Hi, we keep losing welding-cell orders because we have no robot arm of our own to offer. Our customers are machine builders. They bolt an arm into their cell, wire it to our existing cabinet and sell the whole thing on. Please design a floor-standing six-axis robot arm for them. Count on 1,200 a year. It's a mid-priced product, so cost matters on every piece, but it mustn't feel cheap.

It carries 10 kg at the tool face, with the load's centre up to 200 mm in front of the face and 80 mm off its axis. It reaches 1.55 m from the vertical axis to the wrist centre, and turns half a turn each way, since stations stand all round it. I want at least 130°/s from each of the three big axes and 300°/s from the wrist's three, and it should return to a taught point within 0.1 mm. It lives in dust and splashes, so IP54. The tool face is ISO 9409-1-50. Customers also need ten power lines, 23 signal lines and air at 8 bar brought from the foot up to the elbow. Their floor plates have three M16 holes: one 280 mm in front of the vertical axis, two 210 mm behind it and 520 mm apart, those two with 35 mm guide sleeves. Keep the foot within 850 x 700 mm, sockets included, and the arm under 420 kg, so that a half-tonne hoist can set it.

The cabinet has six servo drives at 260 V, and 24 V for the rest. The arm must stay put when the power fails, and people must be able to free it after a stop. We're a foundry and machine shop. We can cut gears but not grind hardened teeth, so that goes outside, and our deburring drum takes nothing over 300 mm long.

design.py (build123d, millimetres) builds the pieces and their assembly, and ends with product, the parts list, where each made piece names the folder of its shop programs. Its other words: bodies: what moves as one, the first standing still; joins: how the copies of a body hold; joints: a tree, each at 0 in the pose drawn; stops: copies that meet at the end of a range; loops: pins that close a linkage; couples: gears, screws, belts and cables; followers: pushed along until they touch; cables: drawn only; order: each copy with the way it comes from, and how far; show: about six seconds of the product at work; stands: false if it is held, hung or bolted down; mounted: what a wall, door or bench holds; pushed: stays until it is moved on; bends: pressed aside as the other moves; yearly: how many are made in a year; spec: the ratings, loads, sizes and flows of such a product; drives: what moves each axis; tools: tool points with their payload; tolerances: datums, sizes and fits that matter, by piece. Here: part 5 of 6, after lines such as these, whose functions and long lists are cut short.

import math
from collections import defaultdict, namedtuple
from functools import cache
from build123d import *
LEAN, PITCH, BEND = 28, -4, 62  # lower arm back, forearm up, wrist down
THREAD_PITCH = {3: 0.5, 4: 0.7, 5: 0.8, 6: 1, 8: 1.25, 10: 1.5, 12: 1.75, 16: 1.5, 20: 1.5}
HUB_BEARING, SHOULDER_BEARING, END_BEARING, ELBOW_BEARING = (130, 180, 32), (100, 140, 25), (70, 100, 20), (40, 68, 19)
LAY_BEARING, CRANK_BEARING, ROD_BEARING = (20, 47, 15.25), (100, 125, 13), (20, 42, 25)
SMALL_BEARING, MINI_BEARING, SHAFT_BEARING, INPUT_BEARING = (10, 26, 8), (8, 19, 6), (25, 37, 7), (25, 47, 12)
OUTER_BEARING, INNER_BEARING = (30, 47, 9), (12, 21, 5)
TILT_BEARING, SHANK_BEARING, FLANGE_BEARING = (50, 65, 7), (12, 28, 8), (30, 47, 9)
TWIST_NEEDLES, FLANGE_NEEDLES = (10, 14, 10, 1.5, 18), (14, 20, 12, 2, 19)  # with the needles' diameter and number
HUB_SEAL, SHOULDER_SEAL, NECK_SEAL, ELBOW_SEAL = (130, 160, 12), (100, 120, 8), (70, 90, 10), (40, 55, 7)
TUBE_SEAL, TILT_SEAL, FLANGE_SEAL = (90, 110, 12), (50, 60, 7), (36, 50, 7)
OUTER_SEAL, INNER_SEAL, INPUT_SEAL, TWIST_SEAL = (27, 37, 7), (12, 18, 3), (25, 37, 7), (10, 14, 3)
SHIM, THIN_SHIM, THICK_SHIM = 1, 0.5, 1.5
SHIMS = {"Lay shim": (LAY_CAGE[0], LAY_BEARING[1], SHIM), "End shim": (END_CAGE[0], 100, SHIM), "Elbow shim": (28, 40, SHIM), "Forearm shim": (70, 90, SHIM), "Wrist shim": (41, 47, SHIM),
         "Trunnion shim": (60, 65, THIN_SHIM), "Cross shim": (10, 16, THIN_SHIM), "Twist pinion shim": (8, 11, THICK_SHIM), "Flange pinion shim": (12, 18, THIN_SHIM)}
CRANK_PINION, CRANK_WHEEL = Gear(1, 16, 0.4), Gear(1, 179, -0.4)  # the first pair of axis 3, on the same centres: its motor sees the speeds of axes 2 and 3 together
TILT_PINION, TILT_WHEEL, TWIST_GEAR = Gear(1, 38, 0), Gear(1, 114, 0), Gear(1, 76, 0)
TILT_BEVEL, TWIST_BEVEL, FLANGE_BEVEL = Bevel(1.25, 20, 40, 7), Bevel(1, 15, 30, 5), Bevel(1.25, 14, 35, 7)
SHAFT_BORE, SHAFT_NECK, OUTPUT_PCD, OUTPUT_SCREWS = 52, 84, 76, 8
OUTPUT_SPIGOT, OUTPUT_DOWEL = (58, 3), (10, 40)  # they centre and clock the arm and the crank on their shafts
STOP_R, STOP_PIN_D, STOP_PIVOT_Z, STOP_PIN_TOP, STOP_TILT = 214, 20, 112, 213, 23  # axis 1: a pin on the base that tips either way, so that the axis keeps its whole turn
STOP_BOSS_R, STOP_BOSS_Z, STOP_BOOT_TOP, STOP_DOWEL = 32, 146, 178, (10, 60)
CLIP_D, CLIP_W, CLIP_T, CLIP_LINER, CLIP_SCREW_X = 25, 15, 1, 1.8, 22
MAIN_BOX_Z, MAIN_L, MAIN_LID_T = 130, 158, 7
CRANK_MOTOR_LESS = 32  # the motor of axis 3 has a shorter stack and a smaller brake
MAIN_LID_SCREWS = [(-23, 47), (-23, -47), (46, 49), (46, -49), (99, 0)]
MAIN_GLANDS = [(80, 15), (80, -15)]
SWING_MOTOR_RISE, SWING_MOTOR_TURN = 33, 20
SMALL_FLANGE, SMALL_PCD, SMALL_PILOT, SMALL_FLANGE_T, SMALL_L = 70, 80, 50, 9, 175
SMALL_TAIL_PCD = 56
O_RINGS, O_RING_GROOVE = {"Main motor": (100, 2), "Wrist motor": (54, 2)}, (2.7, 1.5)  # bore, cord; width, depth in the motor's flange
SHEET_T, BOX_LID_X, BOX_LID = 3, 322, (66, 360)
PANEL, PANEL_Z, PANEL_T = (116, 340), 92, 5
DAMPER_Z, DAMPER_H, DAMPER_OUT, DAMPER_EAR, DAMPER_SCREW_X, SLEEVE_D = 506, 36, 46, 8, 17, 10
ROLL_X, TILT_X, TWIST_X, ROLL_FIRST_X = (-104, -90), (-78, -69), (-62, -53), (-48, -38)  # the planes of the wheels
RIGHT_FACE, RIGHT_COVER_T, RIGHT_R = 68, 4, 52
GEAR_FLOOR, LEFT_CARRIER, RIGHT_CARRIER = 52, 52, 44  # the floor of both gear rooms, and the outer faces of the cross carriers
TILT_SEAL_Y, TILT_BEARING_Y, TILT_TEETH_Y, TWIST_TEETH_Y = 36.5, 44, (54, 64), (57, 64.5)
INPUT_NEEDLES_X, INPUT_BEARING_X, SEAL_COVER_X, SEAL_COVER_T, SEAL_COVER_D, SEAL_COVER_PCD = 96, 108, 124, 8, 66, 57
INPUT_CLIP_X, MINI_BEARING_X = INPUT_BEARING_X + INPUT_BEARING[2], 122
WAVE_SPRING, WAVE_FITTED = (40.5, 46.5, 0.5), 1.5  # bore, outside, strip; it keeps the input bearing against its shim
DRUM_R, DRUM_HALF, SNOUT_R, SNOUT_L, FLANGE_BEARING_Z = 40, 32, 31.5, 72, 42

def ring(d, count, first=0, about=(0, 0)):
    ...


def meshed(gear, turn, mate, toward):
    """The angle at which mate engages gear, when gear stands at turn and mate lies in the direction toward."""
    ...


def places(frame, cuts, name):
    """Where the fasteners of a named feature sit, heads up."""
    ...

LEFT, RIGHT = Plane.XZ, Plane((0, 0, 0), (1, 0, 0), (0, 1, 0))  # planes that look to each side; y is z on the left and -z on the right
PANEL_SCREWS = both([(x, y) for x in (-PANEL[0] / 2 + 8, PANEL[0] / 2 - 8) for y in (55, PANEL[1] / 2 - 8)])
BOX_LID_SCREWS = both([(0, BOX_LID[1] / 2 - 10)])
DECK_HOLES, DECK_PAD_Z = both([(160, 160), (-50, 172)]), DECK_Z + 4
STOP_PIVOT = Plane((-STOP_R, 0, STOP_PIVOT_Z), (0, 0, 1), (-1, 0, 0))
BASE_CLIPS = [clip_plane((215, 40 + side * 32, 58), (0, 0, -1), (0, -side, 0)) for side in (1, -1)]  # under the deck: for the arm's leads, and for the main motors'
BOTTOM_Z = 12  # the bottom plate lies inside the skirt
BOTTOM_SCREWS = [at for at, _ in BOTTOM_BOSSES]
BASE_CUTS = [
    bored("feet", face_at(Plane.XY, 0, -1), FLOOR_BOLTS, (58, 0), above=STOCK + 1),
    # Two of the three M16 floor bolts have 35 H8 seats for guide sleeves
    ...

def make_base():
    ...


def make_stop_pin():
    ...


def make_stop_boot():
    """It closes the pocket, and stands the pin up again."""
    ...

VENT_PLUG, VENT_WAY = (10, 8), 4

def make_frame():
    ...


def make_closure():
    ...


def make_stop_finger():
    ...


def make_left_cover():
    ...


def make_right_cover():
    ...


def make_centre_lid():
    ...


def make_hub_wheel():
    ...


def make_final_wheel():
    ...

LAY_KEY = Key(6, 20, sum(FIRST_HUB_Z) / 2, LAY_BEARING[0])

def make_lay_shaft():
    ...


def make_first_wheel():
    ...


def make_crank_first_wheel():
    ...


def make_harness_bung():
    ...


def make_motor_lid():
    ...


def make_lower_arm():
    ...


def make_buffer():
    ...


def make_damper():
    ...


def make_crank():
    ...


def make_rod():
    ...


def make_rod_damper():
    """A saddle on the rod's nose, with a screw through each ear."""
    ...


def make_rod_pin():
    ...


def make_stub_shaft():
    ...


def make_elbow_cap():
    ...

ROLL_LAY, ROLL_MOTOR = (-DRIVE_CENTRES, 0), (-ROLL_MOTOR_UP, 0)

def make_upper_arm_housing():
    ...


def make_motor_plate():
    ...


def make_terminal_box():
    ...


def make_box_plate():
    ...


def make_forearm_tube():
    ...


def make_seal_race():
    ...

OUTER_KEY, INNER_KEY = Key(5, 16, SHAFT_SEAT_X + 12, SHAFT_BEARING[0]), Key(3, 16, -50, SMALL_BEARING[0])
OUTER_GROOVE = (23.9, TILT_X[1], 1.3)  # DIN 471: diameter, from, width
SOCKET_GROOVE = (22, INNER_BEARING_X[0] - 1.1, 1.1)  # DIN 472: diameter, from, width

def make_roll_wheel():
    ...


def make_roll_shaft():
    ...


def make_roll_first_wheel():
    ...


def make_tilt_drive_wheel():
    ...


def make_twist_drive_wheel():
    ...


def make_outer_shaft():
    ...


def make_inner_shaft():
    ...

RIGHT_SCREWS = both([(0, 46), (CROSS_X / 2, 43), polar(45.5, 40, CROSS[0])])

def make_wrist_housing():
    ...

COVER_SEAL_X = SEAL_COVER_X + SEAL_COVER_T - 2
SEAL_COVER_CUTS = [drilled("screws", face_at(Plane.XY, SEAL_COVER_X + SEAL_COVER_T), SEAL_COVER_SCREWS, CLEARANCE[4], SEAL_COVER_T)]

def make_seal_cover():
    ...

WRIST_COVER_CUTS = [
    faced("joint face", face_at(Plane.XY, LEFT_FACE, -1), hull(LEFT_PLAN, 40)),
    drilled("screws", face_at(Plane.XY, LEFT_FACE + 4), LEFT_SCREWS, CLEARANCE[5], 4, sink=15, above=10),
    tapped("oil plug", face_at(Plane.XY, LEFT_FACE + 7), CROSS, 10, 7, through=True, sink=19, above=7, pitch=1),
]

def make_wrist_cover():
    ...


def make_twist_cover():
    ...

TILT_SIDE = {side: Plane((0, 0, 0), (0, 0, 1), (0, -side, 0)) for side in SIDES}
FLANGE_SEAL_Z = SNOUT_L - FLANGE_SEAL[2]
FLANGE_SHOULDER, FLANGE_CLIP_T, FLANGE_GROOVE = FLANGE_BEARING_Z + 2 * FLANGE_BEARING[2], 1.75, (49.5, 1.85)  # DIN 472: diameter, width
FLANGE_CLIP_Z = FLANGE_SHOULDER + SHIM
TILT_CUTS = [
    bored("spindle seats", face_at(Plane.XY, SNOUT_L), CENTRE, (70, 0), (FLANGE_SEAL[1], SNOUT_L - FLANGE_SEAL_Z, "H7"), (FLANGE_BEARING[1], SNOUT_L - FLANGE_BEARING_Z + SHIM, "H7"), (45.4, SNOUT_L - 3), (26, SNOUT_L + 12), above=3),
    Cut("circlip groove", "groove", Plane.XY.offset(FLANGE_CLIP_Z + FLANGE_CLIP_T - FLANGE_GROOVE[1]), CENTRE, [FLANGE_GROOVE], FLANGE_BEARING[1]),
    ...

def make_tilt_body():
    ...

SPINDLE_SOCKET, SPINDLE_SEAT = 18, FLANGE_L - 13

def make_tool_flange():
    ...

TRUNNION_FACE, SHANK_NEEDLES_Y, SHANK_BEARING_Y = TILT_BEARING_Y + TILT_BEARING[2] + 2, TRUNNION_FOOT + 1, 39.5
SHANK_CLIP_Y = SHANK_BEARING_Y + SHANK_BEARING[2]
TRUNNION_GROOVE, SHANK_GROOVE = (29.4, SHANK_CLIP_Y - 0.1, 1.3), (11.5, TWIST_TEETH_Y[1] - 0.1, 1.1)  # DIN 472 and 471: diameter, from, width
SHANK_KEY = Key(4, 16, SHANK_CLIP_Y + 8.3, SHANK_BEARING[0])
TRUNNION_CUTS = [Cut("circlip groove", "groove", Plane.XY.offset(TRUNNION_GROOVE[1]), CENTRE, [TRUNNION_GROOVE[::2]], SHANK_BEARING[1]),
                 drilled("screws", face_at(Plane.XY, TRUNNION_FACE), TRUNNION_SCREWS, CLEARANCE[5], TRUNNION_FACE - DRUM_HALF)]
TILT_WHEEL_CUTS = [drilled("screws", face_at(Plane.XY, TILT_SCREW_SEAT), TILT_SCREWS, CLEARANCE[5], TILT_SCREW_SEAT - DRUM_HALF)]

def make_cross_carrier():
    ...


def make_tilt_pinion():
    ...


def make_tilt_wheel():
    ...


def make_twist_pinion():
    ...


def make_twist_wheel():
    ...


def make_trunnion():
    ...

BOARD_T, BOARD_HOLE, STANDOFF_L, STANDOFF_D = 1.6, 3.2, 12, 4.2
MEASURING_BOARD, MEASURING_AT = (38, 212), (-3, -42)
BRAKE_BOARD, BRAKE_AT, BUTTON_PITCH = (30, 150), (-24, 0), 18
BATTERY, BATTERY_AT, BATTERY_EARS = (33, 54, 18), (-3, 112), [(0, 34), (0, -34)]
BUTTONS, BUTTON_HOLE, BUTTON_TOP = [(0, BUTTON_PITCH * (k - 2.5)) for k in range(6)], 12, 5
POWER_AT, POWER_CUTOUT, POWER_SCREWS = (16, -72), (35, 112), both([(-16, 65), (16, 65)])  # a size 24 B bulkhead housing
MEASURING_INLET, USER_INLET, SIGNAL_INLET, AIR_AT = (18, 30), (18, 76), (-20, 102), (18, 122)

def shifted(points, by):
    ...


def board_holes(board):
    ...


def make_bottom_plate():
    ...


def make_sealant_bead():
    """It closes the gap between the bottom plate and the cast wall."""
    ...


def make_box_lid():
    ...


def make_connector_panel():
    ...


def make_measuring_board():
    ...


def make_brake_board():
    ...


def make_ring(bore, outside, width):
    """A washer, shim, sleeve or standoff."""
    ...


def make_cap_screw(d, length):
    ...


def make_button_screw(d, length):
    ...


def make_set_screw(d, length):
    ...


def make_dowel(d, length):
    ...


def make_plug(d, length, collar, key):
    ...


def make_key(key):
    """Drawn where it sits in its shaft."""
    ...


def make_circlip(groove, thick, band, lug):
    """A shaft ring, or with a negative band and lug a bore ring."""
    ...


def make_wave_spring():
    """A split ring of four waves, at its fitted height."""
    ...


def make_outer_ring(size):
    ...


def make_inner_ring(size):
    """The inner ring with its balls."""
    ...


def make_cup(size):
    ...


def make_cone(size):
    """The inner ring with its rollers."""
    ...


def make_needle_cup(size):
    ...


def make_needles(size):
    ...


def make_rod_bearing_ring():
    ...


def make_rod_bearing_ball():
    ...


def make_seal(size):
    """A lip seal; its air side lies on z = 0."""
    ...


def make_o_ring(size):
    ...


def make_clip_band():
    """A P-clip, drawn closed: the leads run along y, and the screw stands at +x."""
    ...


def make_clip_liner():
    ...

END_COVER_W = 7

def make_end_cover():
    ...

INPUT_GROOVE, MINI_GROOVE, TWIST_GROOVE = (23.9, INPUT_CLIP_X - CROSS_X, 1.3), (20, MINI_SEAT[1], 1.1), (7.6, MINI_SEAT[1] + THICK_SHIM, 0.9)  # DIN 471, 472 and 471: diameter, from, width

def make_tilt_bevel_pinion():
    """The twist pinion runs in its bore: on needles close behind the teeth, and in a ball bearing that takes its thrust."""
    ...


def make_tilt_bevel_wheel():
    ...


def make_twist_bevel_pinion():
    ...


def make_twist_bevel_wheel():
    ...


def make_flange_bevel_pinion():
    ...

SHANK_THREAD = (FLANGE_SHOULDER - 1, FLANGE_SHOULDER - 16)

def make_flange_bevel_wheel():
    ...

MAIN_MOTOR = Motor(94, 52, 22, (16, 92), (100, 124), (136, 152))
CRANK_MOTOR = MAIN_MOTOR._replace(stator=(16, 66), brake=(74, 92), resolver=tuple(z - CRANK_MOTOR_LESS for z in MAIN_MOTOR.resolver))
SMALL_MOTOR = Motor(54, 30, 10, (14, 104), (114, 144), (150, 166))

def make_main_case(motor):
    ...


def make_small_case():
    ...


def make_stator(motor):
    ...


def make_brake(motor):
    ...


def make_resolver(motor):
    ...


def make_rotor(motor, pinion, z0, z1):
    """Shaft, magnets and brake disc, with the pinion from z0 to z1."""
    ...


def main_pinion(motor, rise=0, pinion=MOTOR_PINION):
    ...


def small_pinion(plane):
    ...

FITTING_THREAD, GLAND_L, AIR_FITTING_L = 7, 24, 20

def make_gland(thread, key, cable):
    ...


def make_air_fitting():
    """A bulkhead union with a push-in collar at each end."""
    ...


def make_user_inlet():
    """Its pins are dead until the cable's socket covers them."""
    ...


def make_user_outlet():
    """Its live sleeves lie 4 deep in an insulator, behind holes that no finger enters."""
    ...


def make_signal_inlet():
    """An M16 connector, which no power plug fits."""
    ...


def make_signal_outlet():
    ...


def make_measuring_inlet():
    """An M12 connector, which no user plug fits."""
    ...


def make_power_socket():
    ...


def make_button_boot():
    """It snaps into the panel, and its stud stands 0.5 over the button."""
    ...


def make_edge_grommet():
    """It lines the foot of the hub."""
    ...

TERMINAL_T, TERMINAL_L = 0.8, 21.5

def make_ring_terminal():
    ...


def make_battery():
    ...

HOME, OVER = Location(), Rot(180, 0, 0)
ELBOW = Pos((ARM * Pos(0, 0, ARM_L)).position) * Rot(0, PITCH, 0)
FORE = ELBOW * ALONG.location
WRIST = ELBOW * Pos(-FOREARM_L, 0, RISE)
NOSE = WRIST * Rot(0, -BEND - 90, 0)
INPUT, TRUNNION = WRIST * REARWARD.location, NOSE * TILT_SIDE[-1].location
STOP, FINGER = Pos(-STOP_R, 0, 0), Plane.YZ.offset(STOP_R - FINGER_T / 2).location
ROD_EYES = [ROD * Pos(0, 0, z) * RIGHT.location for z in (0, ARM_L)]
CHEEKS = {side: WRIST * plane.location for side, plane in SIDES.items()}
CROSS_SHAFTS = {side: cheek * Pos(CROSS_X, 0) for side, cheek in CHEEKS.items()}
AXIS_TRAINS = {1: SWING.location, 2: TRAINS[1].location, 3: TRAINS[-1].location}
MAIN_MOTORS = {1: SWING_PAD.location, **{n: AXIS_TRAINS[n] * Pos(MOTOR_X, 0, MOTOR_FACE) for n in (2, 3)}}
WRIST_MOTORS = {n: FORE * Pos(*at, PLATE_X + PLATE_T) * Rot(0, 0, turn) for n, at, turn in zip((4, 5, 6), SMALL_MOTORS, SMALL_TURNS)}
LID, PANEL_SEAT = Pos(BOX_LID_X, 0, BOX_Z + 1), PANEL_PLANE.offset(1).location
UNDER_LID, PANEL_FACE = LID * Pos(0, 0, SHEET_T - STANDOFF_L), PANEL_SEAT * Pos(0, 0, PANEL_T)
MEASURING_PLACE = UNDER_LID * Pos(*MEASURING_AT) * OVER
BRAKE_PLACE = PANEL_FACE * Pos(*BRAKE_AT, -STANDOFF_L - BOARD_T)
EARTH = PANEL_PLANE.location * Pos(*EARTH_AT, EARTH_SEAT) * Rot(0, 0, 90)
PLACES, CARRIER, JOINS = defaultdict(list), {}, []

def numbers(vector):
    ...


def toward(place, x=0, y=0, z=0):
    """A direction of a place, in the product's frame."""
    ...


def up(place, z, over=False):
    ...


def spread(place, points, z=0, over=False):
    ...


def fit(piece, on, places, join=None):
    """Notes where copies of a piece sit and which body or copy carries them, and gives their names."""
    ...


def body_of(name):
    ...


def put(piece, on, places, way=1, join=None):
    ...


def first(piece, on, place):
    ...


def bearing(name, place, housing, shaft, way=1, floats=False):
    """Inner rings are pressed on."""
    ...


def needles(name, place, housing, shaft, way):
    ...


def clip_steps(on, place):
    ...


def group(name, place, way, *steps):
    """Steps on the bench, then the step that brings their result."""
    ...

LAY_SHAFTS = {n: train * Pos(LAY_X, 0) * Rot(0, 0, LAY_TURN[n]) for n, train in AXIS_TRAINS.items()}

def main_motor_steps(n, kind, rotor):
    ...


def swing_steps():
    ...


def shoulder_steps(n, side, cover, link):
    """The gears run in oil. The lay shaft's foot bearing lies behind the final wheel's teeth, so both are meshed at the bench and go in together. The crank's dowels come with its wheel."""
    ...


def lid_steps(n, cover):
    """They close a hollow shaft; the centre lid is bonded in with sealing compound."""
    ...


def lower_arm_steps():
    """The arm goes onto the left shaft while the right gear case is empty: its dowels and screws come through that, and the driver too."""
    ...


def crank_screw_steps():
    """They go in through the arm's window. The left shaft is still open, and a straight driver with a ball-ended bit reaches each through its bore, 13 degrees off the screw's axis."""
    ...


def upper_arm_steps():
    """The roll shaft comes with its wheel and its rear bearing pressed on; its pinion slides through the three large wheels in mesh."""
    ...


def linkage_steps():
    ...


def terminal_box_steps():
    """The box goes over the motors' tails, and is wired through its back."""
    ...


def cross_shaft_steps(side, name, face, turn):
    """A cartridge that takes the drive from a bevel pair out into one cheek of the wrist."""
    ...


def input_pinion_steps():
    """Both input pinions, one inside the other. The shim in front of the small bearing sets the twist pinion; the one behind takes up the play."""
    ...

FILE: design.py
def wrist_steps():
    """The wrist is built, set and filled as one sealed unit. It goes on last, and comes off again at its six screws."""
    housing, body, flange, pinion, left, right = "Wrist housing-1", "Tilt body-1", "Tool flange-1", "Flange bevel pinion-1", CHEEKS[1], CHEEKS[-1]
    wheel = NOSE * TILT_SIDE[1].location
    return group(
        "wrist", FORE, -1,
        first("Wrist housing", "forearm", WRIST),
        *[put("Shaft seal 50", housing, up(cheek, TILT_SEAL_Y), join="press") for cheek in (left, right)],
        put("Trunnion shim", housing, up(right, TILT_BEARING_Y - THIN_SHIM)),
        *[bearing("Bearing 6810", up(cheek, TILT_BEARING_Y), housing, shaft) for cheek, shaft in ((left, "Tilt wheel-1"), (right, "Trunnion-1"))],
        put("Wave spring", housing, up(INPUT, INPUT_BEARING_X - WAVE_FITTED)),
        *input_pinion_steps(),
        put("Wrist shim", "forearm", up(INPUT, INPUT_CLIP_X)),
        *group("seal cover", INPUT, 1, first("Seal cover", "forearm", INPUT), put("Shaft seal 25", "Seal cover-1", up(INPUT, COVER_SEAL_X, True), join="press")),
        put("Screw M4x16", "forearm", places(INPUT, SEAL_COVER_CUTS, "screws")),
        *cross_shaft_steps(1, "Tilt", LEFT_CARRIER, meshed(TILT_WHEEL, 180 + BEND, TILT_PINION, 0)),
        *cross_shaft_steps(-1, "Twist", RIGHT_CARRIER, meshed(TWIST_GEAR, 180 - BEND, TWIST_GEAR, 0)),
        *group("tilt body", NOSE, 1,
               first("Tilt body", "tilt body", NOSE),
               put("Flange bevel wheel", flange, NOSE * Rot(0, 0, 90), join="press"),
               put("Wrist shim", body, up(NOSE, FLANGE_BEARING_Z - SHIM)),
               *[bearing("Flange bearing", up(NOSE, FLANGE_BEARING_Z + k * FLANGE_BEARING[2]), body, flange) for k in (0, 1)],
               put("Wrist shim", body, up(NOSE, FLANGE_SHOULDER)),
               put("Circlip 47", body, up(NOSE, FLANGE_CLIP_Z), join="snap"),
               put("Shaft seal 36", body, up(NOSE, FLANGE_SEAL_Z + FLANGE_SEAL[2], True), -1, "press"),
               put("Tool flange", "flange", NOSE),
               put("Flange screw M6x25", "flange", up(NOSE, SPINDLE_SEAT)),
               put("Oil plug M10", body, places(NOSE, TILT_CUTS, "oil plugs"))),
        put("Tilt wheel", "tilt body", wheel),
        put("Screw M5x35", "tilt body", places(wheel, TILT_WHEEL_CUTS, "screws")),
        *group("trunnion", TRUNNION, 1,
               first("Trunnion", "tilt body", TRUNNION),
               needles("Bearing HK1412", up(TRUNNION, SHANK_NEEDLES_Y), "Trunnion-1", "flange pinion", -1),
               put("Flange bevel pinion", "flange pinion", TRUNNION, -1),
               put("Flange pinion shim", pinion, up(TRUNNION, SHANK_BEARING_Y - THIN_SHIM)),
               bearing("Bearing 6001", up(TRUNNION, SHANK_BEARING_Y), "Trunnion-1", pinion),
               put("Circlip 28", "Trunnion-1", up(TRUNNION, SHANK_CLIP_Y), join="snap"),
               put("Key 4x4x16", pinion, TRUNNION, [(3, 0, 0), (0, 0, 200)], "press")),
        put("Button screw M5x30", "tilt body", places(TRUNNION, TRUNNION_CUTS, "screws")),
        put("Twist wheel", "twist wheel", TRUNNION),
        put("Circlip 12", pinion, up(TRUNNION, TWIST_TEETH_Y[1]), join="snap"),
        put("Wrist cover", "forearm", left),
        put("Screw M5x12", "forearm", places(left, WRIST_COVER_CUTS, "screws")),
        put("Oil plug M10", "forearm", places(left, WRIST_COVER_CUTS, "oil plug")),
        put("Twist cover", "forearm", up(right, RIGHT_FACE)),
        put("Button screw M4x10", "forearm", spread(right, RIGHT_SCREWS, RIGHT_FACE + RIGHT_COVER_T)))


def base_steps():
    lid_holes, ears, brake_holes = shifted(board_holes(MEASURING_BOARD), MEASURING_AT), shifted(BATTERY_EARS, BATTERY_AT), shifted(board_holes(BRAKE_BOARD), BRAKE_AT)
    bottom = up(HOME, BOTTOM_Z - SHEET_T)
    return [
        *group("box lid", HOME, 1,
               first("Box lid", "base", LID),
               put("Standoff", "Box lid-1", spread(LID, lid_holes + ears, SHEET_T, True), -1, "press"),
               put("Measuring board", "base", MEASURING_PLACE),
               put("Battery", "base", UNDER_LID * Pos(*BATTERY_AT) * OVER),
               put("Button screw M3x6", "base", spread(UNDER_LID, lid_holes + ears, -BOARD_T, True))),
        put("Button screw M6x12", "base", spread(LID, BOX_LID_SCREWS, SHEET_T)),
        put("Ring terminal", "base", EARTH),
        put("Button screw M6x12", "base", up(EARTH, TERMINAL_T)),
        *group("panel", PANEL_SEAT, 1,
               first("Connector panel", "base", PANEL_SEAT),
               put("Button boot", "Connector panel-1", spread(PANEL_FACE, shifted(BUTTONS, BRAKE_AT)), join="snap"),
               put("Standoff", "Connector panel-1", spread(PANEL_FACE, brake_holes, 0, True), -1, "press"),
               put("Brake board", "base", BRAKE_PLACE, -1),
               put("Button screw M3x6", "base", spread(PANEL_FACE, brake_holes, -STANDOFF_L - BOARD_T, True)),
               put("Power socket", "base", PANEL_FACE * Pos(*POWER_AT)),
               put("Button screw M4x10", "base", spread(PANEL_FACE, shifted(POWER_SCREWS, POWER_AT), 4)),
               put("User inlet", "base", PANEL_FACE * Pos(*USER_INLET)),
               put("Signal inlet", "base", PANEL_FACE * Pos(*SIGNAL_INLET)),
               put("Measuring inlet", "base", PANEL_FACE * Pos(*MEASURING_INLET)),
               put("Air fitting", "base", PANEL_FACE * Pos(*AIR_AT))),
        put("Button screw M6x20", "base", spread(PANEL_FACE, PANEL_SCREWS)),
        *[step for plane in BASE_CLIPS for step in clip_steps("base", plane.location)],
        put("Bottom plate", "base", bottom, -1),
        put("Button screw M6x12", "base", spread(bottom, BOTTOM_SCREWS, 0, True)),
        {"put": fit("Sealant bead", "Bottom plate-1", [HOME], "glue"), "in_place": "poured"},
    ]


# Every screw goes in with thread locker, small press fits with retaining compound, and every flat joint of a gear case or lid on liquid sealant; these films are left out
ORDER = [
    first("Base", "base", HOME),
    put("Blanking screw M8x12", "base", spread(HOME, DECK_HOLES, DECK_PAD_Z)),
    put("Stop pin", "stop pin", STOP),
    put("Dowel 10x60", "Base-1", up(STOP_PIVOT.location, -22), join="press"),
    put("Stop boot", "Base-1", STOP, join="glue"),
    *swing_steps(),
    put("Screw M12x45", "base", places(HOME, BASE_CUTS, "hub screws")),
    *shoulder_steps(2, 1, "Left cover", "lower arm"),
    *lower_arm_steps(),
    *shoulder_steps(3, -1, "Right cover", "crank"),
    *crank_screw_steps(),
    *lid_steps(2, "Left cover"),
    *lid_steps(3, "Right cover"),
    *main_motor_steps(1, "Main motor", "Swing motor rotor"),
    *main_motor_steps(2, "Main motor", "Main motor rotor"),
    *main_motor_steps(3, "Crank motor", "Crank motor rotor"),
    *upper_arm_steps(),
    *linkage_steps(),
    *terminal_box_steps(),
    *base_steps(),
]

if __name__ == "__main__":
    assembly = Compound(children=[
        *[place * make_base() for place in PLACES["Base"]],  # Base
        *[place * make_stop_pin() for place in PLACES["Stop pin"]],  # Stop pin
        *[place * make_stop_boot() for place in PLACES["Stop boot"]],  # Stop boot
        *[place * make_stop_finger() for place in PLACES["Stop finger"]],  # Stop finger
        *[place * make_bottom_plate() for place in PLACES["Bottom plate"]],  # Bottom plate
        *[place * make_box_lid() for place in PLACES["Box lid"]],  # Box lid
        *[place * make_connector_panel() for place in PLACES["Connector panel"]],  # Connector panel
        *[place * make_measuring_board() for place in PLACES["Measuring board"]],  # Measuring board
        *[place * make_brake_board() for place in PLACES["Brake board"]],  # Brake board
        *[place * make_frame() for place in PLACES["Frame"]],  # Frame
        *[place * make_closure() for place in PLACES["Closure"]],  # Closure
        *[place * make_left_cover() for place in PLACES["Left cover"]],  # Left cover
        *[place * make_right_cover() for place in PLACES["Right cover"]],  # Right cover
        *[place * make_centre_lid() for place in PLACES["Centre lid"]],  # Centre lid
        *[place * make_hub_wheel() for place in PLACES["Hub wheel"]],  # Hub wheel
        *[place * make_final_wheel() for place in PLACES["Final wheel"]],  # Final wheel
        *[place * make_lay_shaft() for place in PLACES["Lay shaft"]],  # Lay shaft
        *[place * make_first_wheel() for place in PLACES["First wheel"]],  # First wheel
        *[place * make_crank_first_wheel() for place in PLACES["Crank first wheel"]],  # Crank first wheel
        *[place * make_harness_bung() for place in PLACES["Harness bung"]],  # Harness bung
        *[place * make_motor_lid() for place in PLACES["Motor lid"]],  # Motor lid
        *[place * make_lower_arm() for place in PLACES["Lower arm"]],  # Lower arm
        *[place * make_damper() for place in PLACES["Damper"]],  # Damper
        *[place * make_buffer() for place in PLACES["Buffer"]],  # Buffer
        *[place * make_crank() for place in PLACES["Crank"]],  # Crank
        *[place * make_rod() for place in PLACES["Rod"]],  # Rod
        *[place * make_rod_damper() for place in PLACES["Rod damper"]],  # Rod damper
        *[place * make_rod_pin() for place in PLACES["Rod pin"]],  # Rod pin
        *[place * make_stub_shaft() for place in PLACES["Stub shaft"]],  # Stub shaft
        *[place * make_elbow_cap() for place in PLACES["Elbow cap"]],  # Elbow cap
        *[place * make_upper_arm_housing() for place in PLACES["Upper arm housing"]],  # Upper arm housing
        *[place * make_motor_plate() for place in PLACES["Motor plate"]],  # Motor plate
        *[place * make_terminal_box() for place in PLACES["Terminal box"]],  # Terminal box
        *[place * make_box_plate() for place in PLACES["Box plate"]],  # Box plate
        *[place * make_forearm_tube() for place in PLACES["Forearm tube"]],  # Forearm tube
        *[place * make_seal_race() for place in PLACES["Seal race"]],  # Seal race
        *[place * make_roll_wheel() for place in PLACES["Roll wheel"]],  # Roll wheel
        *[place * make_roll_shaft() for place in PLACES["Roll shaft"]],  # Roll shaft
        *[place * make_roll_first_wheel() for place in PLACES["Roll first wheel"]],  # Roll first wheel
        *[place * make_tilt_drive_wheel() for place in PLACES["Tilt drive wheel"]],  # Tilt drive wheel
        *[place * make_twist_drive_wheel() for place in PLACES["Twist drive wheel"]],  # Twist drive wheel
        *[place * make_outer_shaft() for place in PLACES["Outer shaft"]],  # Outer shaft
        *[place * make_inner_shaft() for place in PLACES["Inner shaft"]],  # Inner shaft
        *[place * make_wrist_housing() for place in PLACES["Wrist housing"]],  # Wrist housing
        *[place * make_seal_cover() for place in PLACES["Seal cover"]],  # Seal cover
        *[place * make_wrist_cover() for place in PLACES["Wrist cover"]],  # Wrist cover
        *[place * make_twist_cover() for place in PLACES["Twist cover"]],  # Twist cover
        *[place * make_tilt_body() for place in PLACES["Tilt body"]],  # Tilt body
        *[place * make_tool_flange() for place in PLACES["Tool flange"]],  # Tool flange
        *[place * make_cross_carrier() for place in PLACES["Cross carrier"]],  # Cross carrier
        *[place * make_tilt_pinion() for place in PLACES["Tilt pinion"]],  # Tilt pinion
        *[place * make_tilt_wheel() for place in PLACES["Tilt wheel"]],  # Tilt wheel
        *[place * make_twist_pinion() for place in PLACES["Twist pinion"]],  # Twist pinion
        *[place * make_twist_wheel() for place in PLACES["Twist wheel"]],  # Twist wheel
        *[place * make_trunnion() for place in PLACES["Trunnion"]],  # Trunnion
        *[place * make_main_case(MAIN_MOTOR) for place in PLACES["Main motor case"]],  # Main motor case
        *[place * make_stator(MAIN_MOTOR) for place in PLACES["Main motor stator"]],  # Main motor stator
        *[place * make_brake(MAIN_MOTOR) for place in PLACES["Main motor brake"]],  # Main motor brake
        *[place * make_resolver(MAIN_MOTOR) for place in PLACES["Main motor resolver"]],  # Main motor resolver
        *[place * make_main_case(CRANK_MOTOR) for place in PLACES["Crank motor case"]],  # Crank motor case
        *[place * make_stator(CRANK_MOTOR) for place in PLACES["Crank motor stator"]],  # Crank motor stator
        *[place * make_brake(CRANK_MOTOR) for place in PLACES["Crank motor brake"]],  # Crank motor brake
        *[place * make_resolver(CRANK_MOTOR) for place in PLACES["Crank motor resolver"]],  # Crank motor resolver
        *[place * make_small_case() for place in PLACES["Wrist motor case"]],  # Wrist motor case
        *[place * make_stator(SMALL_MOTOR) for place in PLACES["Wrist motor stator"]],  # Wrist motor stator
        *[place * make_brake(SMALL_MOTOR) for place in PLACES["Wrist motor brake"]],  # Wrist motor brake
        *[place * make_resolver(SMALL_MOTOR) for place in PLACES["Wrist motor resolver"]],  # Wrist motor resolver
        *[place * make_rotor(*main_pinion(MAIN_MOTOR)) for place in PLACES["Main motor rotor"]],  # Main motor rotor
        *[place * make_rotor(*main_pinion(CRANK_MOTOR, pinion=CRANK_PINION)) for place in PLACES["Crank motor rotor"]],  # Crank motor rotor
        *[place * make_rotor(*main_pinion(MAIN_MOTOR, SWING_MOTOR_RISE)) for place in PLACES["Swing motor rotor"]],  # Swing motor rotor
        *[place * make_rotor(*small_pinion(ROLL_FIRST_X)) for place in PLACES["Roll motor rotor"]],  # Roll motor rotor
        *[place * make_rotor(*small_pinion(TILT_X)) for place in PLACES["Tilt motor rotor"]],  # Tilt motor rotor
        *[place * make_rotor(*small_pinion(TWIST_X)) for place in PLACES["Twist motor rotor"]],  # Twist motor rotor
        *[place * make_tilt_bevel_pinion() for place in PLACES["Tilt bevel pinion"]],  # Tilt bevel pinion
        *[place * make_tilt_bevel_wheel() for place in PLACES["Tilt bevel wheel"]],  # Tilt bevel wheel
        *[place * make_twist_bevel_pinion() for place in PLACES["Twist bevel pinion"]],  # Twist bevel pinion
        *[place * make_twist_bevel_wheel() for place in PLACES["Twist bevel wheel"]],  # Twist bevel wheel
        *[place * make_flange_bevel_pinion() for place in PLACES["Flange bevel pinion"]],  # Flange bevel pinion
        *[place * make_flange_bevel_wheel() for place in PLACES["Flange bevel wheel"]],  # Flange bevel wheel

        *[place * make_cup(HUB_BEARING) for place in PLACES["Hub bearing outer ring"]],  # Hub bearing outer ring
        *[place * make_cone(HUB_BEARING) for place in PLACES["Hub bearing inner ring"]],  # Hub bearing inner ring
        *[place * make_cup(SHOULDER_BEARING) for place in PLACES["Shoulder bearing outer ring"]],  # Shoulder bearing outer ring
        *[place * make_cone(SHOULDER_BEARING) for place in PLACES["Shoulder bearing inner ring"]],  # Shoulder bearing inner ring
        *[place * make_cup(END_BEARING) for place in PLACES["End bearing outer ring"]],  # End bearing outer ring
        *[place * make_cone(END_BEARING) for place in PLACES["End bearing inner ring"]],  # End bearing inner ring
        *[place * make_cup(ELBOW_BEARING) for place in PLACES["Elbow bearing outer ring"]],  # Elbow bearing outer ring
        *[place * make_cone(ELBOW_BEARING) for place in PLACES["Elbow bearing inner ring"]],  # Elbow bearing inner ring
        *[place * make_cup(LAY_BEARING) for place in PLACES["Lay bearing outer ring"]],  # Lay bearing outer ring
        *[place * make_cone(LAY_BEARING) for place in PLACES["Lay bearing inner ring"]],  # Lay bearing inner ring
        *[place * make_outer_ring(CRANK_BEARING) for place in PLACES["Crank bearing outer ring"]],  # Crank bearing outer ring
        *[place * make_inner_ring(CRANK_BEARING) for place in PLACES["Crank bearing inner ring"]],  # Crank bearing inner ring
        *[place * make_outer_ring(SMALL_BEARING) for place in PLACES["Bearing 6000 outer ring"]],  # Bearing 6000 outer ring
        *[place * make_inner_ring(SMALL_BEARING) for place in PLACES["Bearing 6000 inner ring"]],  # Bearing 6000 inner ring
        *[place * make_outer_ring(MINI_BEARING) for place in PLACES["Bearing 698 outer ring"]],  # Bearing 698 outer ring
        *[place * make_inner_ring(MINI_BEARING) for place in PLACES["Bearing 698 inner ring"]],  # Bearing 698 inner ring
        *[place * make_outer_ring(INNER_BEARING) for place in PLACES["Bearing 6801 outer ring"]],  # Bearing 6801 outer ring
        *[place * make_inner_ring(INNER_BEARING) for place in PLACES["Bearing 6801 inner ring"]],  # Bearing 6801 inner ring
        *[place * make_outer_ring(OUTER_BEARING) for place in PLACES["Bearing 6906 outer ring"]],  # Bearing 6906 outer ring
        *[place * make_inner_ring(OUTER_BEARING) for place in PLACES["Bearing 6906 inner ring"]],  # Bearing 6906 inner ring
        *[place * make_outer_ring(SHAFT_BEARING) for place in PLACES["Bearing 6805 outer ring"]],  # Bearing 6805 outer ring
        *[place * make_inner_ring(SHAFT_BEARING) for place in PLACES["Bearing 6805 inner ring"]],  # Bearing 6805 inner ring
        *[place * make_outer_ring(TILT_BEARING) for place in PLACES["Bearing 6810 outer ring"]],  # Bearing 6810 outer ring
        *[place * make_inner_ring(TILT_BEARING) for place in PLACES["Bearing 6810 inner ring"]],  # Bearing 6810 inner ring
        *[place * make_outer_ring(INPUT_BEARING) for place in PLACES["Bearing 6005 outer ring"]],  # Bearing 6005 outer ring
        *[place * make_inner_ring(INPUT_BEARING) for place in PLACES["Bearing 6005 inner ring"]],  # Bearing 6005 inner ring
        *[place * make_outer_ring(SHANK_BEARING) for place in PLACES["Bearing 6001 outer ring"]],  # Bearing 6001 outer ring
        *[place * make_inner_ring(SHANK_BEARING) for place in PLACES["Bearing 6001 inner ring"]],  # Bearing 6001 inner ring
        *[place * make_needle_cup(TWIST_NEEDLES) for place in PLACES["Bearing HK1010 cup"]],  # Bearing HK1010 cup
        *[place * make_needles(TWIST_NEEDLES) for place in PLACES["Bearing HK1010 needles"]],  # Bearing HK1010 needles
        *[place * make_needle_cup(FLANGE_NEEDLES) for place in PLACES["Bearing HK1412 cup"]],  # Bearing HK1412 cup
        *[place * make_needles(FLANGE_NEEDLES) for place in PLACES["Bearing HK1412 needles"]],  # Bearing HK1412 needles
        *[place * make_outer_ring(FLANGE_BEARING) for place in PLACES["Flange bearing outer ring"]],  # Flange bearing outer ring
        *[place * make_inner_ring(FLANGE_BEARING) for place in PLACES["Flange bearing inner ring"]],  # Flange bearing inner ring
        *[place * make_rod_bearing_ring() for place in PLACES["Rod bearing outer ring"]],  # Rod bearing outer ring
        *[place * make_rod_bearing_ball() for place in PLACES["Rod bearing inner ring"]],  # Rod bearing inner ring
        *[place * make_seal(HUB_SEAL) for place in PLACES["Shaft seal 130"]],  # Shaft seal 130
        *[place * make_seal(SHOULDER_SEAL) for place in PLACES["Shaft seal 100"]],  # Shaft seal 100
        *[place * make_seal(TUBE_SEAL) for place in PLACES["Shaft seal 90"]],  # Shaft seal 90
        *[place * make_seal(NECK_SEAL) for place in PLACES["Shaft seal 70"]],  # Shaft seal 70
        *[place * make_seal(TILT_SEAL) for place in PLACES["Shaft seal 50"]],  # Shaft seal 50
        *[place * make_seal(ELBOW_SEAL) for place in PLACES["Shaft seal 40"]],  # Shaft seal 40
        *[place * make_seal(FLANGE_SEAL) for place in PLACES["Shaft seal 36"]],  # Shaft seal 36
        *[place * make_seal(OUTER_SEAL) for place in PLACES["Shaft seal 27"]],  # Shaft seal 27
        *[place * make_seal(INPUT_SEAL) for place in PLACES["Shaft seal 25"]],  # Shaft seal 25
        *[place * make_seal(INNER_SEAL) for place in PLACES["Shaft seal 12"]],  # Shaft seal 12
        *[place * make_seal(TWIST_SEAL) for place in PLACES["Shaft seal 10"]],  # Shaft seal 10
        *[place * make_o_ring(O_RINGS["Main motor"]) for place in PLACES["Main motor O-ring"]],  # Main motor O-ring
        *[place * make_o_ring(O_RINGS["Wrist motor"]) for place in PLACES["Wrist motor O-ring"]],  # Wrist motor O-ring
        *[place * make_end_cover() for place in PLACES["End cover seal"]],  # End cover seal
        *[place * make_cap_screw(4, 16) for place in PLACES["Screw M4x16"]],  # Screw M4x16
        *[place * make_cap_screw(5, 12) for place in PLACES["Screw M5x12"]],  # Screw M5x12
        *[place * make_cap_screw(5, 16) for place in PLACES["Screw M5x16"]],  # Screw M5x16
        *[place * make_cap_screw(5, 20) for place in PLACES["Screw M5x20"]],  # Screw M5x20
        *[place * make_cap_screw(5, 30) for place in PLACES["Screw M5x30"]],  # Screw M5x30
        *[place * make_cap_screw(5, 35) for place in PLACES["Screw M5x35"]],  # Screw M5x35
        *[place * make_cap_screw(6, 20) for place in PLACES["Screw M6x20"]],  # Screw M6x20
        *[place * make_cap_screw(6, 25) for place in PLACES["Screw M6x25"]],  # Screw M6x25
        *[place * make_cap_screw(8, 16) for place in PLACES["Screw M8x16"]],  # Screw M8x16
        *[place * make_cap_screw(8, 25) for place in PLACES["Screw M8x25"]],  # Screw M8x25
        *[place * make_cap_screw(8, 40) for place in PLACES["Screw M8x40"]],  # Screw M8x40
        *[place * make_cap_screw(12, 45) for place in PLACES["Screw M12x45"]],  # Screw M12x45
        *[place * make_cap_screw(12, 50) for place in PLACES["Screw M12x50"]],  # Screw M12x50
        *[place * make_cap_screw(12, 60) for place in PLACES["Screw M12x60"]],  # Screw M12x60
        *[place * make_cap_screw(12, 70) for place in PLACES["Screw M12x70"]],  # Screw M12x70
        *[place * make_cap_screw(6, 25) for place in PLACES["Flange screw M6x25"]],  # Flange screw M6x25
        *[place * make_button_screw(3, 6) for place in PLACES["Button screw M3x6"]],  # Button screw M3x6
        *[place * make_button_screw(4, 10) for place in PLACES["Button screw M4x10"]],  # Button screw M4x10
        *[place * make_button_screw(5, 30) for place in PLACES["Button screw M5x30"]],  # Button screw M5x30
        *[place * make_button_screw(6, 12) for place in PLACES["Button screw M6x12"]],  # Button screw M6x12
        *[place * make_button_screw(6, 20) for place in PLACES["Button screw M6x20"]],  # Button screw M6x20
        *[place * make_button_screw(10, 35) for place in PLACES["Button screw M10x35"]],  # Button screw M10x35
        *[place * make_set_screw(8, 12) for place in PLACES["Blanking screw M8x12"]],  # Blanking screw M8x12
        *[place * make_ring(6.4, 12, 1.6) for place in PLACES["Washer M6"]],  # Washer M6
        *[place * make_ring(13, 24, 2.5) for place in PLACES["Washer M12"]],  # Washer M12
        *[place * make_ring(6.4, SLEEVE_D, DAMPER_EAR) for place in PLACES["Damper sleeve"]],  # Damper sleeve
        *[place * make_ring(*SHIMS["Lay shim"]) for place in PLACES["Lay shim"]],  # Lay shim
        *[place * make_ring(*SHIMS["End shim"]) for place in PLACES["End shim"]],  # End shim
        *[place * make_ring(*SHIMS["Elbow shim"]) for place in PLACES["Elbow shim"]],  # Elbow shim
        *[place * make_ring(*SHIMS["Forearm shim"]) for place in PLACES["Forearm shim"]],  # Forearm shim
        *[place * make_ring(*SHIMS["Wrist shim"]) for place in PLACES["Wrist shim"]],  # Wrist shim
        *[place * make_ring(*SHIMS["Trunnion shim"]) for place in PLACES["Trunnion shim"]],  # Trunnion shim
        *[place * make_ring(*SHIMS["Cross shim"]) for place in PLACES["Cross shim"]],  # Cross shim
        *[place * make_ring(*SHIMS["Twist pinion shim"]) for place in PLACES["Twist pinion shim"]],  # Twist pinion shim
        *[place * make_ring(*SHIMS["Flange pinion shim"]) for place in PLACES["Flange pinion shim"]],  # Flange pinion shim
        *[place * make_ring(8.4, 24, 2) for place in PLACES["Large washer M8"]],  # Large washer M8
        *[place * make_wave_spring() for place in PLACES["Wave spring"]],  # Wave spring
        *[place * make_ring(3, STANDOFF_D, STANDOFF_L) for place in PLACES["Standoff"]],  # Standoff
        *[place * make_dowel(8, 20) for place in PLACES["Dowel 8x20"]],  # Dowel 8x20
        *[place * make_dowel(6, 16) for place in PLACES["Dowel 6x16"]],  # Dowel 6x16
        *[place * make_dowel(*OUTPUT_DOWEL) for place in PLACES["Dowel 10x40"]],  # Dowel 10x40
        *[place * make_dowel(*STOP_DOWEL) for place in PLACES["Dowel 10x60"]],  # Dowel 10x60
        *[place * make_key(LAY_KEY) for place in PLACES["Key 6x6x20"]],  # Key 6x6x20
        *[place * make_key(OUTER_KEY) for place in PLACES["Key 5x5x16"]],  # Key 5x5x16
        *[place * make_key(INNER_KEY) for place in PLACES["Key 3x3x16"]],  # Key 3x3x16
        *[place * make_key(SHANK_KEY) for place in PLACES["Key 4x4x16"]],  # Key 4x4x16
        *[place * make_circlip(OUTER_GROOVE[0], 1.2, 3, 4.4) for place in PLACES["Circlip 25"]],  # Circlip 25
        *[place * make_circlip(SHANK_GROOVE[0], 1, 1.8, 3.3) for place in PLACES["Circlip 12"]],  # Circlip 12
        *[place * make_circlip(TWIST_GROOVE[0], 0.8, 1.5, 3.2) for place in PLACES["Circlip 8"]],  # Circlip 8
        *[place * make_circlip(MINI_GROOVE[0], 1, -2.2, -4.1) for place in PLACES["Circlip 19"]],  # Circlip 19
        *[place * make_circlip(SOCKET_GROOVE[0], 1, -2.4, -4.2) for place in PLACES["Circlip 21"]],  # Circlip 21
        *[place * make_circlip(TRUNNION_GROOVE[0], 1.2, -2.9, -4.8) for place in PLACES["Circlip 28"]],  # Circlip 28
        *[place * make_circlip(FLANGE_GROOVE[0], FLANGE_CLIP_T, -4.4, -6.4) for place in PLACES["Circlip 47"]],  # Circlip 47
        *[place * make_plug(16, 12, 21, 8) for place in PLACES["Oil plug M16"]],  # Oil plug M16
        *[place * make_plug(10, 8, 14, 5) for place in PLACES["Oil plug M10"]],  # Oil plug M10
        *[place * make_set_screw(*VENT_PLUG) for place in PLACES["Vent plug"]],  # Vent plug
        *[place * make_gland(16, 20, 9) for place in PLACES["Gland M16"]],  # Gland M16
        *[place * make_gland(20, 24, 13) for place in PLACES["Gland M20"]],  # Gland M20
        *[place * make_air_fitting() for place in PLACES["Air fitting"]],  # Air fitting
        *[place * make_user_inlet() for place in PLACES["User inlet"]],  # User inlet
        *[place * make_user_outlet() for place in PLACES["User outlet"]],  # User outlet
        *[place * make_signal_inlet() for place in PLACES["Signal inlet"]],  # Signal inlet
        *[place * make_signal_outlet() for place in PLACES["Signal outlet"]],  # Signal outlet
        *[place * make_measuring_inlet() for place in PLACES["Measuring inlet"]],  # Measuring inlet
        *[place * make_power_socket() for place in PLACES["Power socket"]],  # Power socket
        *[place * make_sealant_bead() for place in PLACES["Sealant bead"]],  # Sealant bead
        *[place * make_button_boot() for place in PLACES["Button boot"]],  # Button boot
        *[place * make_edge_grommet() for place in PLACES["Edge grommet"]],  # Edge grommet
        *[place * make_clip_band() for place in PLACES["Clip band"]],  # Clip band
        *[place * make_clip_liner() for place in PLACES["Clip liner"]],  # Clip liner
        *[place * make_ring_terminal() for place in PLACES["Ring terminal"]],  # Ring terminal
        *[place * make_battery() for place in PLACES["Battery"]],  # Battery
    ])


# ================================================================ the product
PAINT, IRON, LIGHT, GEAR_STEEL = "white paint", "ductile iron", "aluminium A356", "case-hardening steel 16MnCr5"


def made(material, finish, *names):
    return {name: {"folder": name.lower().replace(" ", "_"), "material": material, "finish": finish} for name in names}


def bought(name, material, finish, grams, *threads, **more):
    return {"bought": name, "material": material, "finish": finish, "grams": grams, **({"threads": list(threads)} if threads else {}), **more}


def thread(male, d, z0, z1, at=(0, 0), pitch=None):
    return {"male": male, "d": d, "pitch": pitch or THREAD_PITCH[d], "from": [*at, z0], "to": [*at, z1]}


def rings(piece, name, size, outer, inner):
    name = f"{name}, {size[0]} x {size[1]} x {size[2]}"
    return {f"{piece} {which} ring": bought(name, "bearing steel 100Cr6", "ground steel", grams) for which, grams in (("outer", outer), ("inner", inner))}


def needle_cup(size, cup, needles):
    code = "HK{0}{2}".format(*size)
    name = "drawn cup needle bearing {}, {} x {} x {}".format(code, *size)
    return {f"Bearing {code} cup": bought(name, "case-hardened sheet steel", "steel", cup), f"Bearing {code} needles": bought(name, "bearing steel 100Cr6 needles in a steel cage", "steel", needles)}


def servo(kind, name, case_threads, grams, rotors):
    looks = (("case", "aluminium", PAINT), ("stator", "electrical steel and copper", "copper"), ("brake", "steel", "blackened steel"), ("resolver", "electrical steel and copper", "steel"))
    return {**{f"{kind} {part}": bought(name, material, finish, g, *(case_threads if part == "case" else ())) for (part, material, finish), g in zip(looks, grams)},
            **{rotor: bought(name, "hardened steel and magnets", "steel", g) for rotor, g in rotors.items()}}


def box_threads(less=0):
    return [thread(False, 4, MAIN_L - less, MAIN_L - less - 12, at) for at in MAIN_LID_SCREWS] + [thread(False, 16, MAIN_BOX_Z - less, MAIN_MOTOR.resolver[0] - less, at) for at in MAIN_GLANDS]


def bevels(piece, bevel, pinion, wheel, *threads):
    """A matched set, which a gear cutter supplies with these hubs, shanks and splines, ground to fit."""
    name = f"straight bevel {{}} m{bevel.module}, {{}} teeth, for a {bevel.pinion} : {bevel.wheel} set, hardened, ground and lapped"
    return {f"{piece} bevel pinion": bought(name.format("pinion", bevel.pinion), GEAR_STEEL, "steel", pinion),
            f"{piece} bevel wheel": bought(name.format("gear", bevel.wheel), GEAR_STEEL, "steel", wheel, *threads)}


PIECES = {
    **made(IRON, PAINT, "Base", "Frame", "Closure", "Left cover", "Right cover", "Crank", "Rod", "Tilt body"),
    **made(LIGHT, PAINT, "Lower arm", "Upper arm housing", "Motor plate", "Terminal box", "Forearm tube", "Wrist housing", "Wrist cover", "Motor lid"),
    **made("aluminium 6061-T6", PAINT, "Centre lid", "Elbow cap"),
    **made("aluminium 5052-H32", PAINT, "Box plate", "Twist cover"),
    **made("mild steel S235", PAINT, "Bottom plate", "Box lid", "Connector panel", "Stop finger"),
    **made(GEAR_STEEL, "steel", "Hub wheel", "Final wheel", "Lay shaft", "First wheel", "Crank first wheel", "Roll wheel", "Roll shaft", "Roll first wheel", "Tilt drive wheel", "Twist drive wheel",
           "Tilt pinion", "Tilt wheel", "Twist pinion", "Twist wheel"),
    **made("alloy steel 42CrMo4", "steel", "Rod pin", "Stub shaft", "Outer shaft", "Inner shaft", "Trunnion"),
    **made("steel C45", "steel", "Cross carrier"),
    **made("aluminium 6061-T6", "aluminium", "Seal cover"),
    **made("bearing steel 100Cr6", "ground steel", "Seal race"),
    **made("alloy steel 42CrMo4", "blackened steel", "Tool flange", "Stop pin"),
    **made("rubber NBR", "#77787a rubber", "Damper"),
    **made("rubber NBR", "#e6e6e4 rubber", "Rod damper"),
    **made("rubber NBR", "black rubber", "Harness bung", "Stop boot", "Buffer"),
    **made("FR4", "green", "Measuring board", "Brake board"),
    **servo("Main motor", "AC servo motor 1.7 kW, 5.5 N m, 3000 rpm rated, 4500 at most, with pinion, 24 V brake, resolver and thermistor",
            box_threads(), (1850, 2500, 1000, 200), {"Main motor rotor": 1450, "Swing motor rotor": 1550}),
    **servo("Crank motor", "AC servo motor 0.9 kW, 2.9 N m, 3000 rpm rated, 4500 at most, with pinion, 24 V brake, resolver and thermistor",
            box_threads(CRANK_MOTOR_LESS), (1750, 1600, 720, 200), {"Crank motor rotor": 1020}),
    **servo("Wrist motor", "AC servo motor 0.4 kW, 1.3 N m, 3000 rpm rated, 4500 at most, with pinion, 24 V brake, resolver and thermistor",
            [thread(False, 5, SMALL_L, SMALL_L - 13, at) for at in ring(SMALL_TAIL_PCD, 2, 90)], (1150, 900, 420, 70), {"Roll motor rotor": 520, "Tilt motor rotor": 540, "Twist motor rotor": 530}),
    **bevels("Tilt", TILT_BEVEL, 105, 104), **bevels("Twist", TWIST_BEVEL, 26, 32), **bevels("Flange", FLANGE_BEVEL, 52, 215, thread(False, 6, *SHANK_THREAD)),
    **rings("Hub bearing", "tapered roller bearing 32926", HUB_BEARING, 740, 1560), **rings("Shoulder bearing", "tapered roller bearing 32920", SHOULDER_BEARING, 370, 760),
    **rings("End bearing", "tapered roller bearing 32914", END_BEARING, 155, 325), **rings("Elbow bearing", "tapered roller bearing 32008 X", ELBOW_BEARING, 90, 180),
    **rings("Lay bearing", "tapered roller bearing 30204", LAY_BEARING, 40, 80), **rings("Crank bearing", "sealed ball bearing 6820-2RS", CRANK_BEARING, 150, 160),
    **rings("Bearing 6000", "ball bearing 6000 C3", SMALL_BEARING, 10, 9), **rings("Bearing 698", "sealed ball bearing 698-2RS C3", MINI_BEARING, 4, 3.2),
    **rings("Bearing 6906", "sealed ball bearing 6906-2RS", OUTER_BEARING, 24, 25), **rings("Bearing 6801", "sealed ball bearing 6801-2RS C3", INNER_BEARING, 3.2, 2.9),
    **rings("Bearing 6805", "sealed ball bearing 6805-2RS", SHAFT_BEARING, 11, 11), **rings("Bearing 6810", "ball bearing 6810", TILT_BEARING, 25, 27),
    **rings("Bearing 6005", "ball bearing 6005", INPUT_BEARING, 40, 38), **rings("Bearing 6001", "ball bearing 6001", SHANK_BEARING, 11, 10),
    **needle_cup(TWIST_NEEDLES, 2.25, 1.84), **needle_cup(FLANGE_NEEDLES, 5.78, 4.73),
    **rings("Flange bearing", "angular contact ball bearing 71906, of a pair matched back to back", FLANGE_BEARING, 24, 25),
    **rings("Rod bearing", "maintenance-free spherical plain bearing GE20 FW-2RS, PTFE fabric on hard chrome, sealed on both sides", ROD_BEARING, 65, 85),
    **{f"Shaft seal {size[0]}": bought("rotary shaft seal {} x {} x {}, type A, nbr".format(*size), "rubber NBR", "black rubber", grams)
       for size, grams in ((HUB_SEAL, 110), (SHOULDER_SEAL, 44), (TUBE_SEAL, 55), (NECK_SEAL, 40), (TILT_SEAL, 10), (ELBOW_SEAL, 14), (FLANGE_SEAL, 10), (OUTER_SEAL, 6), (INPUT_SEAL, 7))},
    **{f"Shaft seal {size[0]}": bought("lip seal for drawn cup needle bearings, G {} x {} x {}, nbr".format(*size), "rubber NBR", "black rubber", grams) for size, grams in ((INNER_SEAL, 0.8), (TWIST_SEAL, 0.4))},
    **{f"{kind} O-ring": {"bought": "ORING {}x{}".format(*size), "material": "rubber NBR"} for kind, size in O_RINGS.items()},
    "End cover seal": bought(f"end cover seal {SHAFT_BORE} x {END_COVER_W}, nbr on steel", "rubber NBR", "black rubber", 18),
    **{name: {"bought": f"ISO4762 {name.split()[-1]}", "finish": "blackened steel" if name.split()[-1] in ("M5x30", "M5x35", "M12x45", "M12x50", "M12x60", "M12x70") or "Flange" in name else PAINT}
       for name in PLACES if name.startswith(("Screw", "Flange screw"))},
    **{name: {"bought": f"ISO7380 {name.split()[-1]}", "finish": "zinc steel"} for name in PLACES if name.startswith("Button screw")},
    **{name: {"bought": f"ISO2338 {name.split()[-1]}"} for name in PLACES if name.startswith("Dowel")},
    **{f"Key {key.width}x{key.width}x{key.length}": bought(f"round-ended key {key.width} x {key.width} x {key.length} to DIN 6885, C45", "steel C45", "steel", grams)
       for key, grams in ((LAY_KEY, 5.3), (OUTER_KEY, 2.9), (INNER_KEY, 1.1), (SHANK_KEY, 1.9))},
    **{f"Washer {size}": {"bought": f"ISO7089 {size}"} for size in ("M6", "M12")},
    **{name: bought(f"precision shim ring {bore} x {outside} x {thick}, hardened steel", "spring steel", "steel", round(0.00617 * thick * (outside ** 2 - bore ** 2), 1)) for name, (bore, outside, thick) in SHIMS.items()},
    "Wave spring": bought("bearing preload wave spring {} x {} x {}, free height 3, 120 N at {}".format(*WAVE_SPRING, WAVE_FITTED), "spring steel", "blackened steel", 1.6, flexible=True),
    "Damper sleeve": bought(f"spacer sleeve 6.4 x {SLEEVE_D} x {DAMPER_EAR}, zinc steel", "mild steel S235", "zinc steel", 2.9),
    "Blanking screw M8x12": {"bought": "ISO4026 M8x12", "finish": PAINT},
    "Large washer M8": bought("large or penny washer ISO7093 M8, 24 x 2, zinc steel", "mild steel S235", PAINT, 6.2),
    "Standoff": {"bought": f"STANDOFF M3x{STANDOFF_L}"},
    "Circlip 25": bought("shaft circlip DIN 471 25 x 1.2, groove 23.9 x 1.3", "spring steel", "blackened steel", 1.9, flexible=True),
    "Circlip 12": bought("shaft circlip DIN 471 12 x 1, groove 11.5 x 1.1", "spring steel", "blackened steel", 0.5, flexible=True),
    "Circlip 8": bought("shaft circlip DIN 471 8 x 0.8, groove 7.6 x 0.9", "spring steel", "blackened steel", 0.2, flexible=True),
    "Circlip 19": bought("bore circlip DIN 472 19 x 1, groove 20 x 1.1", "spring steel", "blackened steel", 0.8, flexible=True),
    "Circlip 21": bought("bore circlip DIN 472 21 x 1, groove 22 x 1.1", "spring steel", "blackened steel", 1, flexible=True),
    "Circlip 28": bought("bore circlip DIN 472 28 x 1.2, groove 29.4 x 1.3", "spring steel", "blackened steel", 1.9, flexible=True),
    "Circlip 47": bought("bore circlip DIN 472 47 x 1.75, groove 49.5 x 1.85", "spring steel", "blackened steel", 6.7, flexible=True),
    "Oil plug M16": bought("screw plug DIN908 M16x1.5, steel, hexagon socket 8, with a captive sealing ring", "mild steel S235", PAINT, 22, thread(True, 16, -2.4, -12)),
    "Oil plug M10": bought("screw plug DIN908 M10x1, steel, hexagon socket 5, with a captive sealing ring", "mild steel S235", PAINT, 7, thread(True, 10, -1.5, -8, pitch=1)),
    "Vent plug": bought("taper screw plug DIN906 M10x1, steel, hexagon socket 5", "mild steel S235", PAINT, 4, thread(True, VENT_PLUG[0], 0, -VENT_PLUG[1], pitch=1)),
    "Gland M16": bought("EMC cable gland M16 x 1.5 for 5 to 9 mm, nickel-plated, IP68", "brass", "nickel-plated", 32, thread(True, 16, 0, -FITTING_THREAD)),
    "Gland M20": bought("EMC cable gland M20 x 1.5 for 8 to 13 mm, nickel-plated, IP68", "brass", "nickel-plated", 48, thread(True, 20, 0, -FITTING_THREAD)),
    "Air fitting": bought("push-in bulkhead union M16 x 1.5, 8 mm tube, 10 bar", "brass", "nickel-plated", 30, thread(True, 16, 0, -FITTING_THREAD)),
    "User inlet": bought("circular connector M23, keyed, panel inlet with 12 pins and M20 x 1.5 thread, 250 V, 8 A", "brass", "nickel-plated", 50, thread(True, 20, 0, -FITTING_THREAD)),
    "User outlet": bought("circular connector M23, keyed, panel outlet with 12 touch-proof female contacts and M20 x 1.5 thread, 250 V, 8 A", "brass", "nickel-plated", 55, thread(True, 20, 0, -FITTING_THREAD)),
    "Signal inlet": bought("circular connector M16, keyed, shielded, panel inlet with 24 pins and M20 x 1.5 thread, 60 V, 1 A", "brass", "nickel-plated", 32, thread(True, 20, 0, -FITTING_THREAD)),
    "Signal outlet": bought("circular connector M16, keyed, shielded, panel outlet with 24 female contacts and M20 x 1.5 thread, 60 V, 1 A", "brass", "nickel-plated", 35, thread(True, 20, 0, -FITTING_THREAD)),
    "Measuring inlet": bought("circular connector M12, A-coded, shielded, panel inlet with 4 pins and M16 x 1.5 thread, 60 V, 4 A", "brass", "nickel-plated", 22, thread(True, 16, 0, -FITTING_THREAD)),
    "Power socket": bought("heavy-duty connector size 24 B, keyed, bulkhead housing with 24 poles and earth, 500 V, 16 A", "aluminium", "grey paint", 320),
    "Sealant bead": bought("silicone sealant, from a cartridge", "silicone", "black rubber", 12),
    "Button boot": bought(f"push-button boot for a {BUTTON_HOLE} mm hole, {PANEL_T} mm panel, IP65", "silicone", "black rubber", 0.9),
    "Edge grommet": bought(f"push-in cable grommet for a {SHAFT_BORE} mm bore, split", "rubber NBR", "black rubber", 11),
    **{f"Clip {part}": bought(f"rubber-lined cable clamp DIN 3016-1, {CLIP_D} x {CLIP_W}, for an M6 screw", *more, **soft)
       for part, more, soft in (("band", ("zinc steel", "zinc steel", 15.5), {}), ("liner", ("rubber", "black rubber", 3.5), {"flexible": True}))},
    "Ring terminal": bought("insulated earth lug for an M6 screw and 2.5 mm2 wire", "copper, tinned", "tin", 1.15),
    "Battery": bought("lithium battery pack 7.2 V, 3.6 Ah, two cells, not rechargeable, with fuse, lead and plug", "plastic", "black plastic", 55),
}

BODIES = {"base": []}
for copy in CARRIER:
    BODIES.setdefault(body_of(copy), []).append(copy)


def hinge(name, on, moves, place, limits=None):
    return {"name": name, "type": "hinge", "on": on, "moves": moves, "at": numbers(place.position), "axis": toward(place, z=1), **({"range": limits} if limits else {})}


def wheel_on(on, moves, place):
    return hinge(moves, on, moves, place)


# Ranges from the arm's zero: axis 2 leans 110 forward and 100 back, axis 3 goes 65 down and 60 up against the lower arm.
# The controller keeps them, inside a fence. Just past them the finger meets the tipped stop pin, and the buffers the lugs of the frame; the damper catches the upper arm as it falls, and the rod's damper as it rises.
# No cable passes axis 4, so it needs no stop.
AXES = [
    hinge("axis 1", "base", "frame", HOME, [-180, 180]),
    hinge("axis 2", "frame", "lower arm", AXIS_TRAINS[2], [LEAN - 100, LEAN + 110]),
    hinge("axis 3", "lower arm", "upper arm", ELBOW * LEFT.location, [PITCH - LEAN - 60, PITCH - LEAN + 65]),
    hinge("axis 4", "upper arm", "forearm", FORE, [-200, 200]),
    hinge("axis 5", "forearm", "tilt body", CHEEKS[1], [-120 - BEND, 120 - BEND]),
    hinge("axis 6", "tilt body", "flange", NOSE, [-400, 400]),
]
JOINTS = [
    *[{**axis, "after": {other["name"]: 0 for other in AXES if other is not axis}} for axis in AXES],
    wheel_on("frame", "crank", AXIS_TRAINS[3]), wheel_on("crank", "rod", ROD_EYES[0]),
    *[wheel_on("frame", f"lay shaft {n}", place) for n, place in LAY_SHAFTS.items()],
    *[wheel_on("frame", f"rotor {n}", place) for n, place in MAIN_MOTORS.items()],
    *[wheel_on("upper arm", f"rotor {n}", place) for n, place in WRIST_MOTORS.items()],
    wheel_on("upper arm", "roll shaft", FORE * Pos(*ROLL_LAY)),
    wheel_on("upper arm", "tilt drive wheel", FORE), wheel_on("upper arm", "twist drive wheel", FORE),
    wheel_on("forearm", "outer shaft", FORE), wheel_on("forearm", "inner shaft", FORE),
    wheel_on("forearm", "tilt cross shaft", CROSS_SHAFTS[1]), wheel_on("forearm", "twist cross shaft", CROSS_SHAFTS[-1]),
    wheel_on("forearm", "twist wheel", CHEEKS[-1]), wheel_on("tilt body", "flange pinion", CHEEKS[-1]),
    {**hinge("stop pin", "base", "stop pin", STOP_PIVOT.location, [-STOP_TILT, STOP_TILT]), "holds_by": ["Stop boot-1", "Stop pin-1"]},
]


def pinned(one, other, place):
    return {"between": [one, other], "at": numbers(place.position), "axis": toward(place, z=1)}


def keyed(wheel, shaft, place, key):
    """A wheel meshes on one link while its shaft meshes on the next; the key between them adds that link's turn."""
    return pinned(wheel, shaft, place * Pos(key.shaft_d / 2, 0, key.middle))
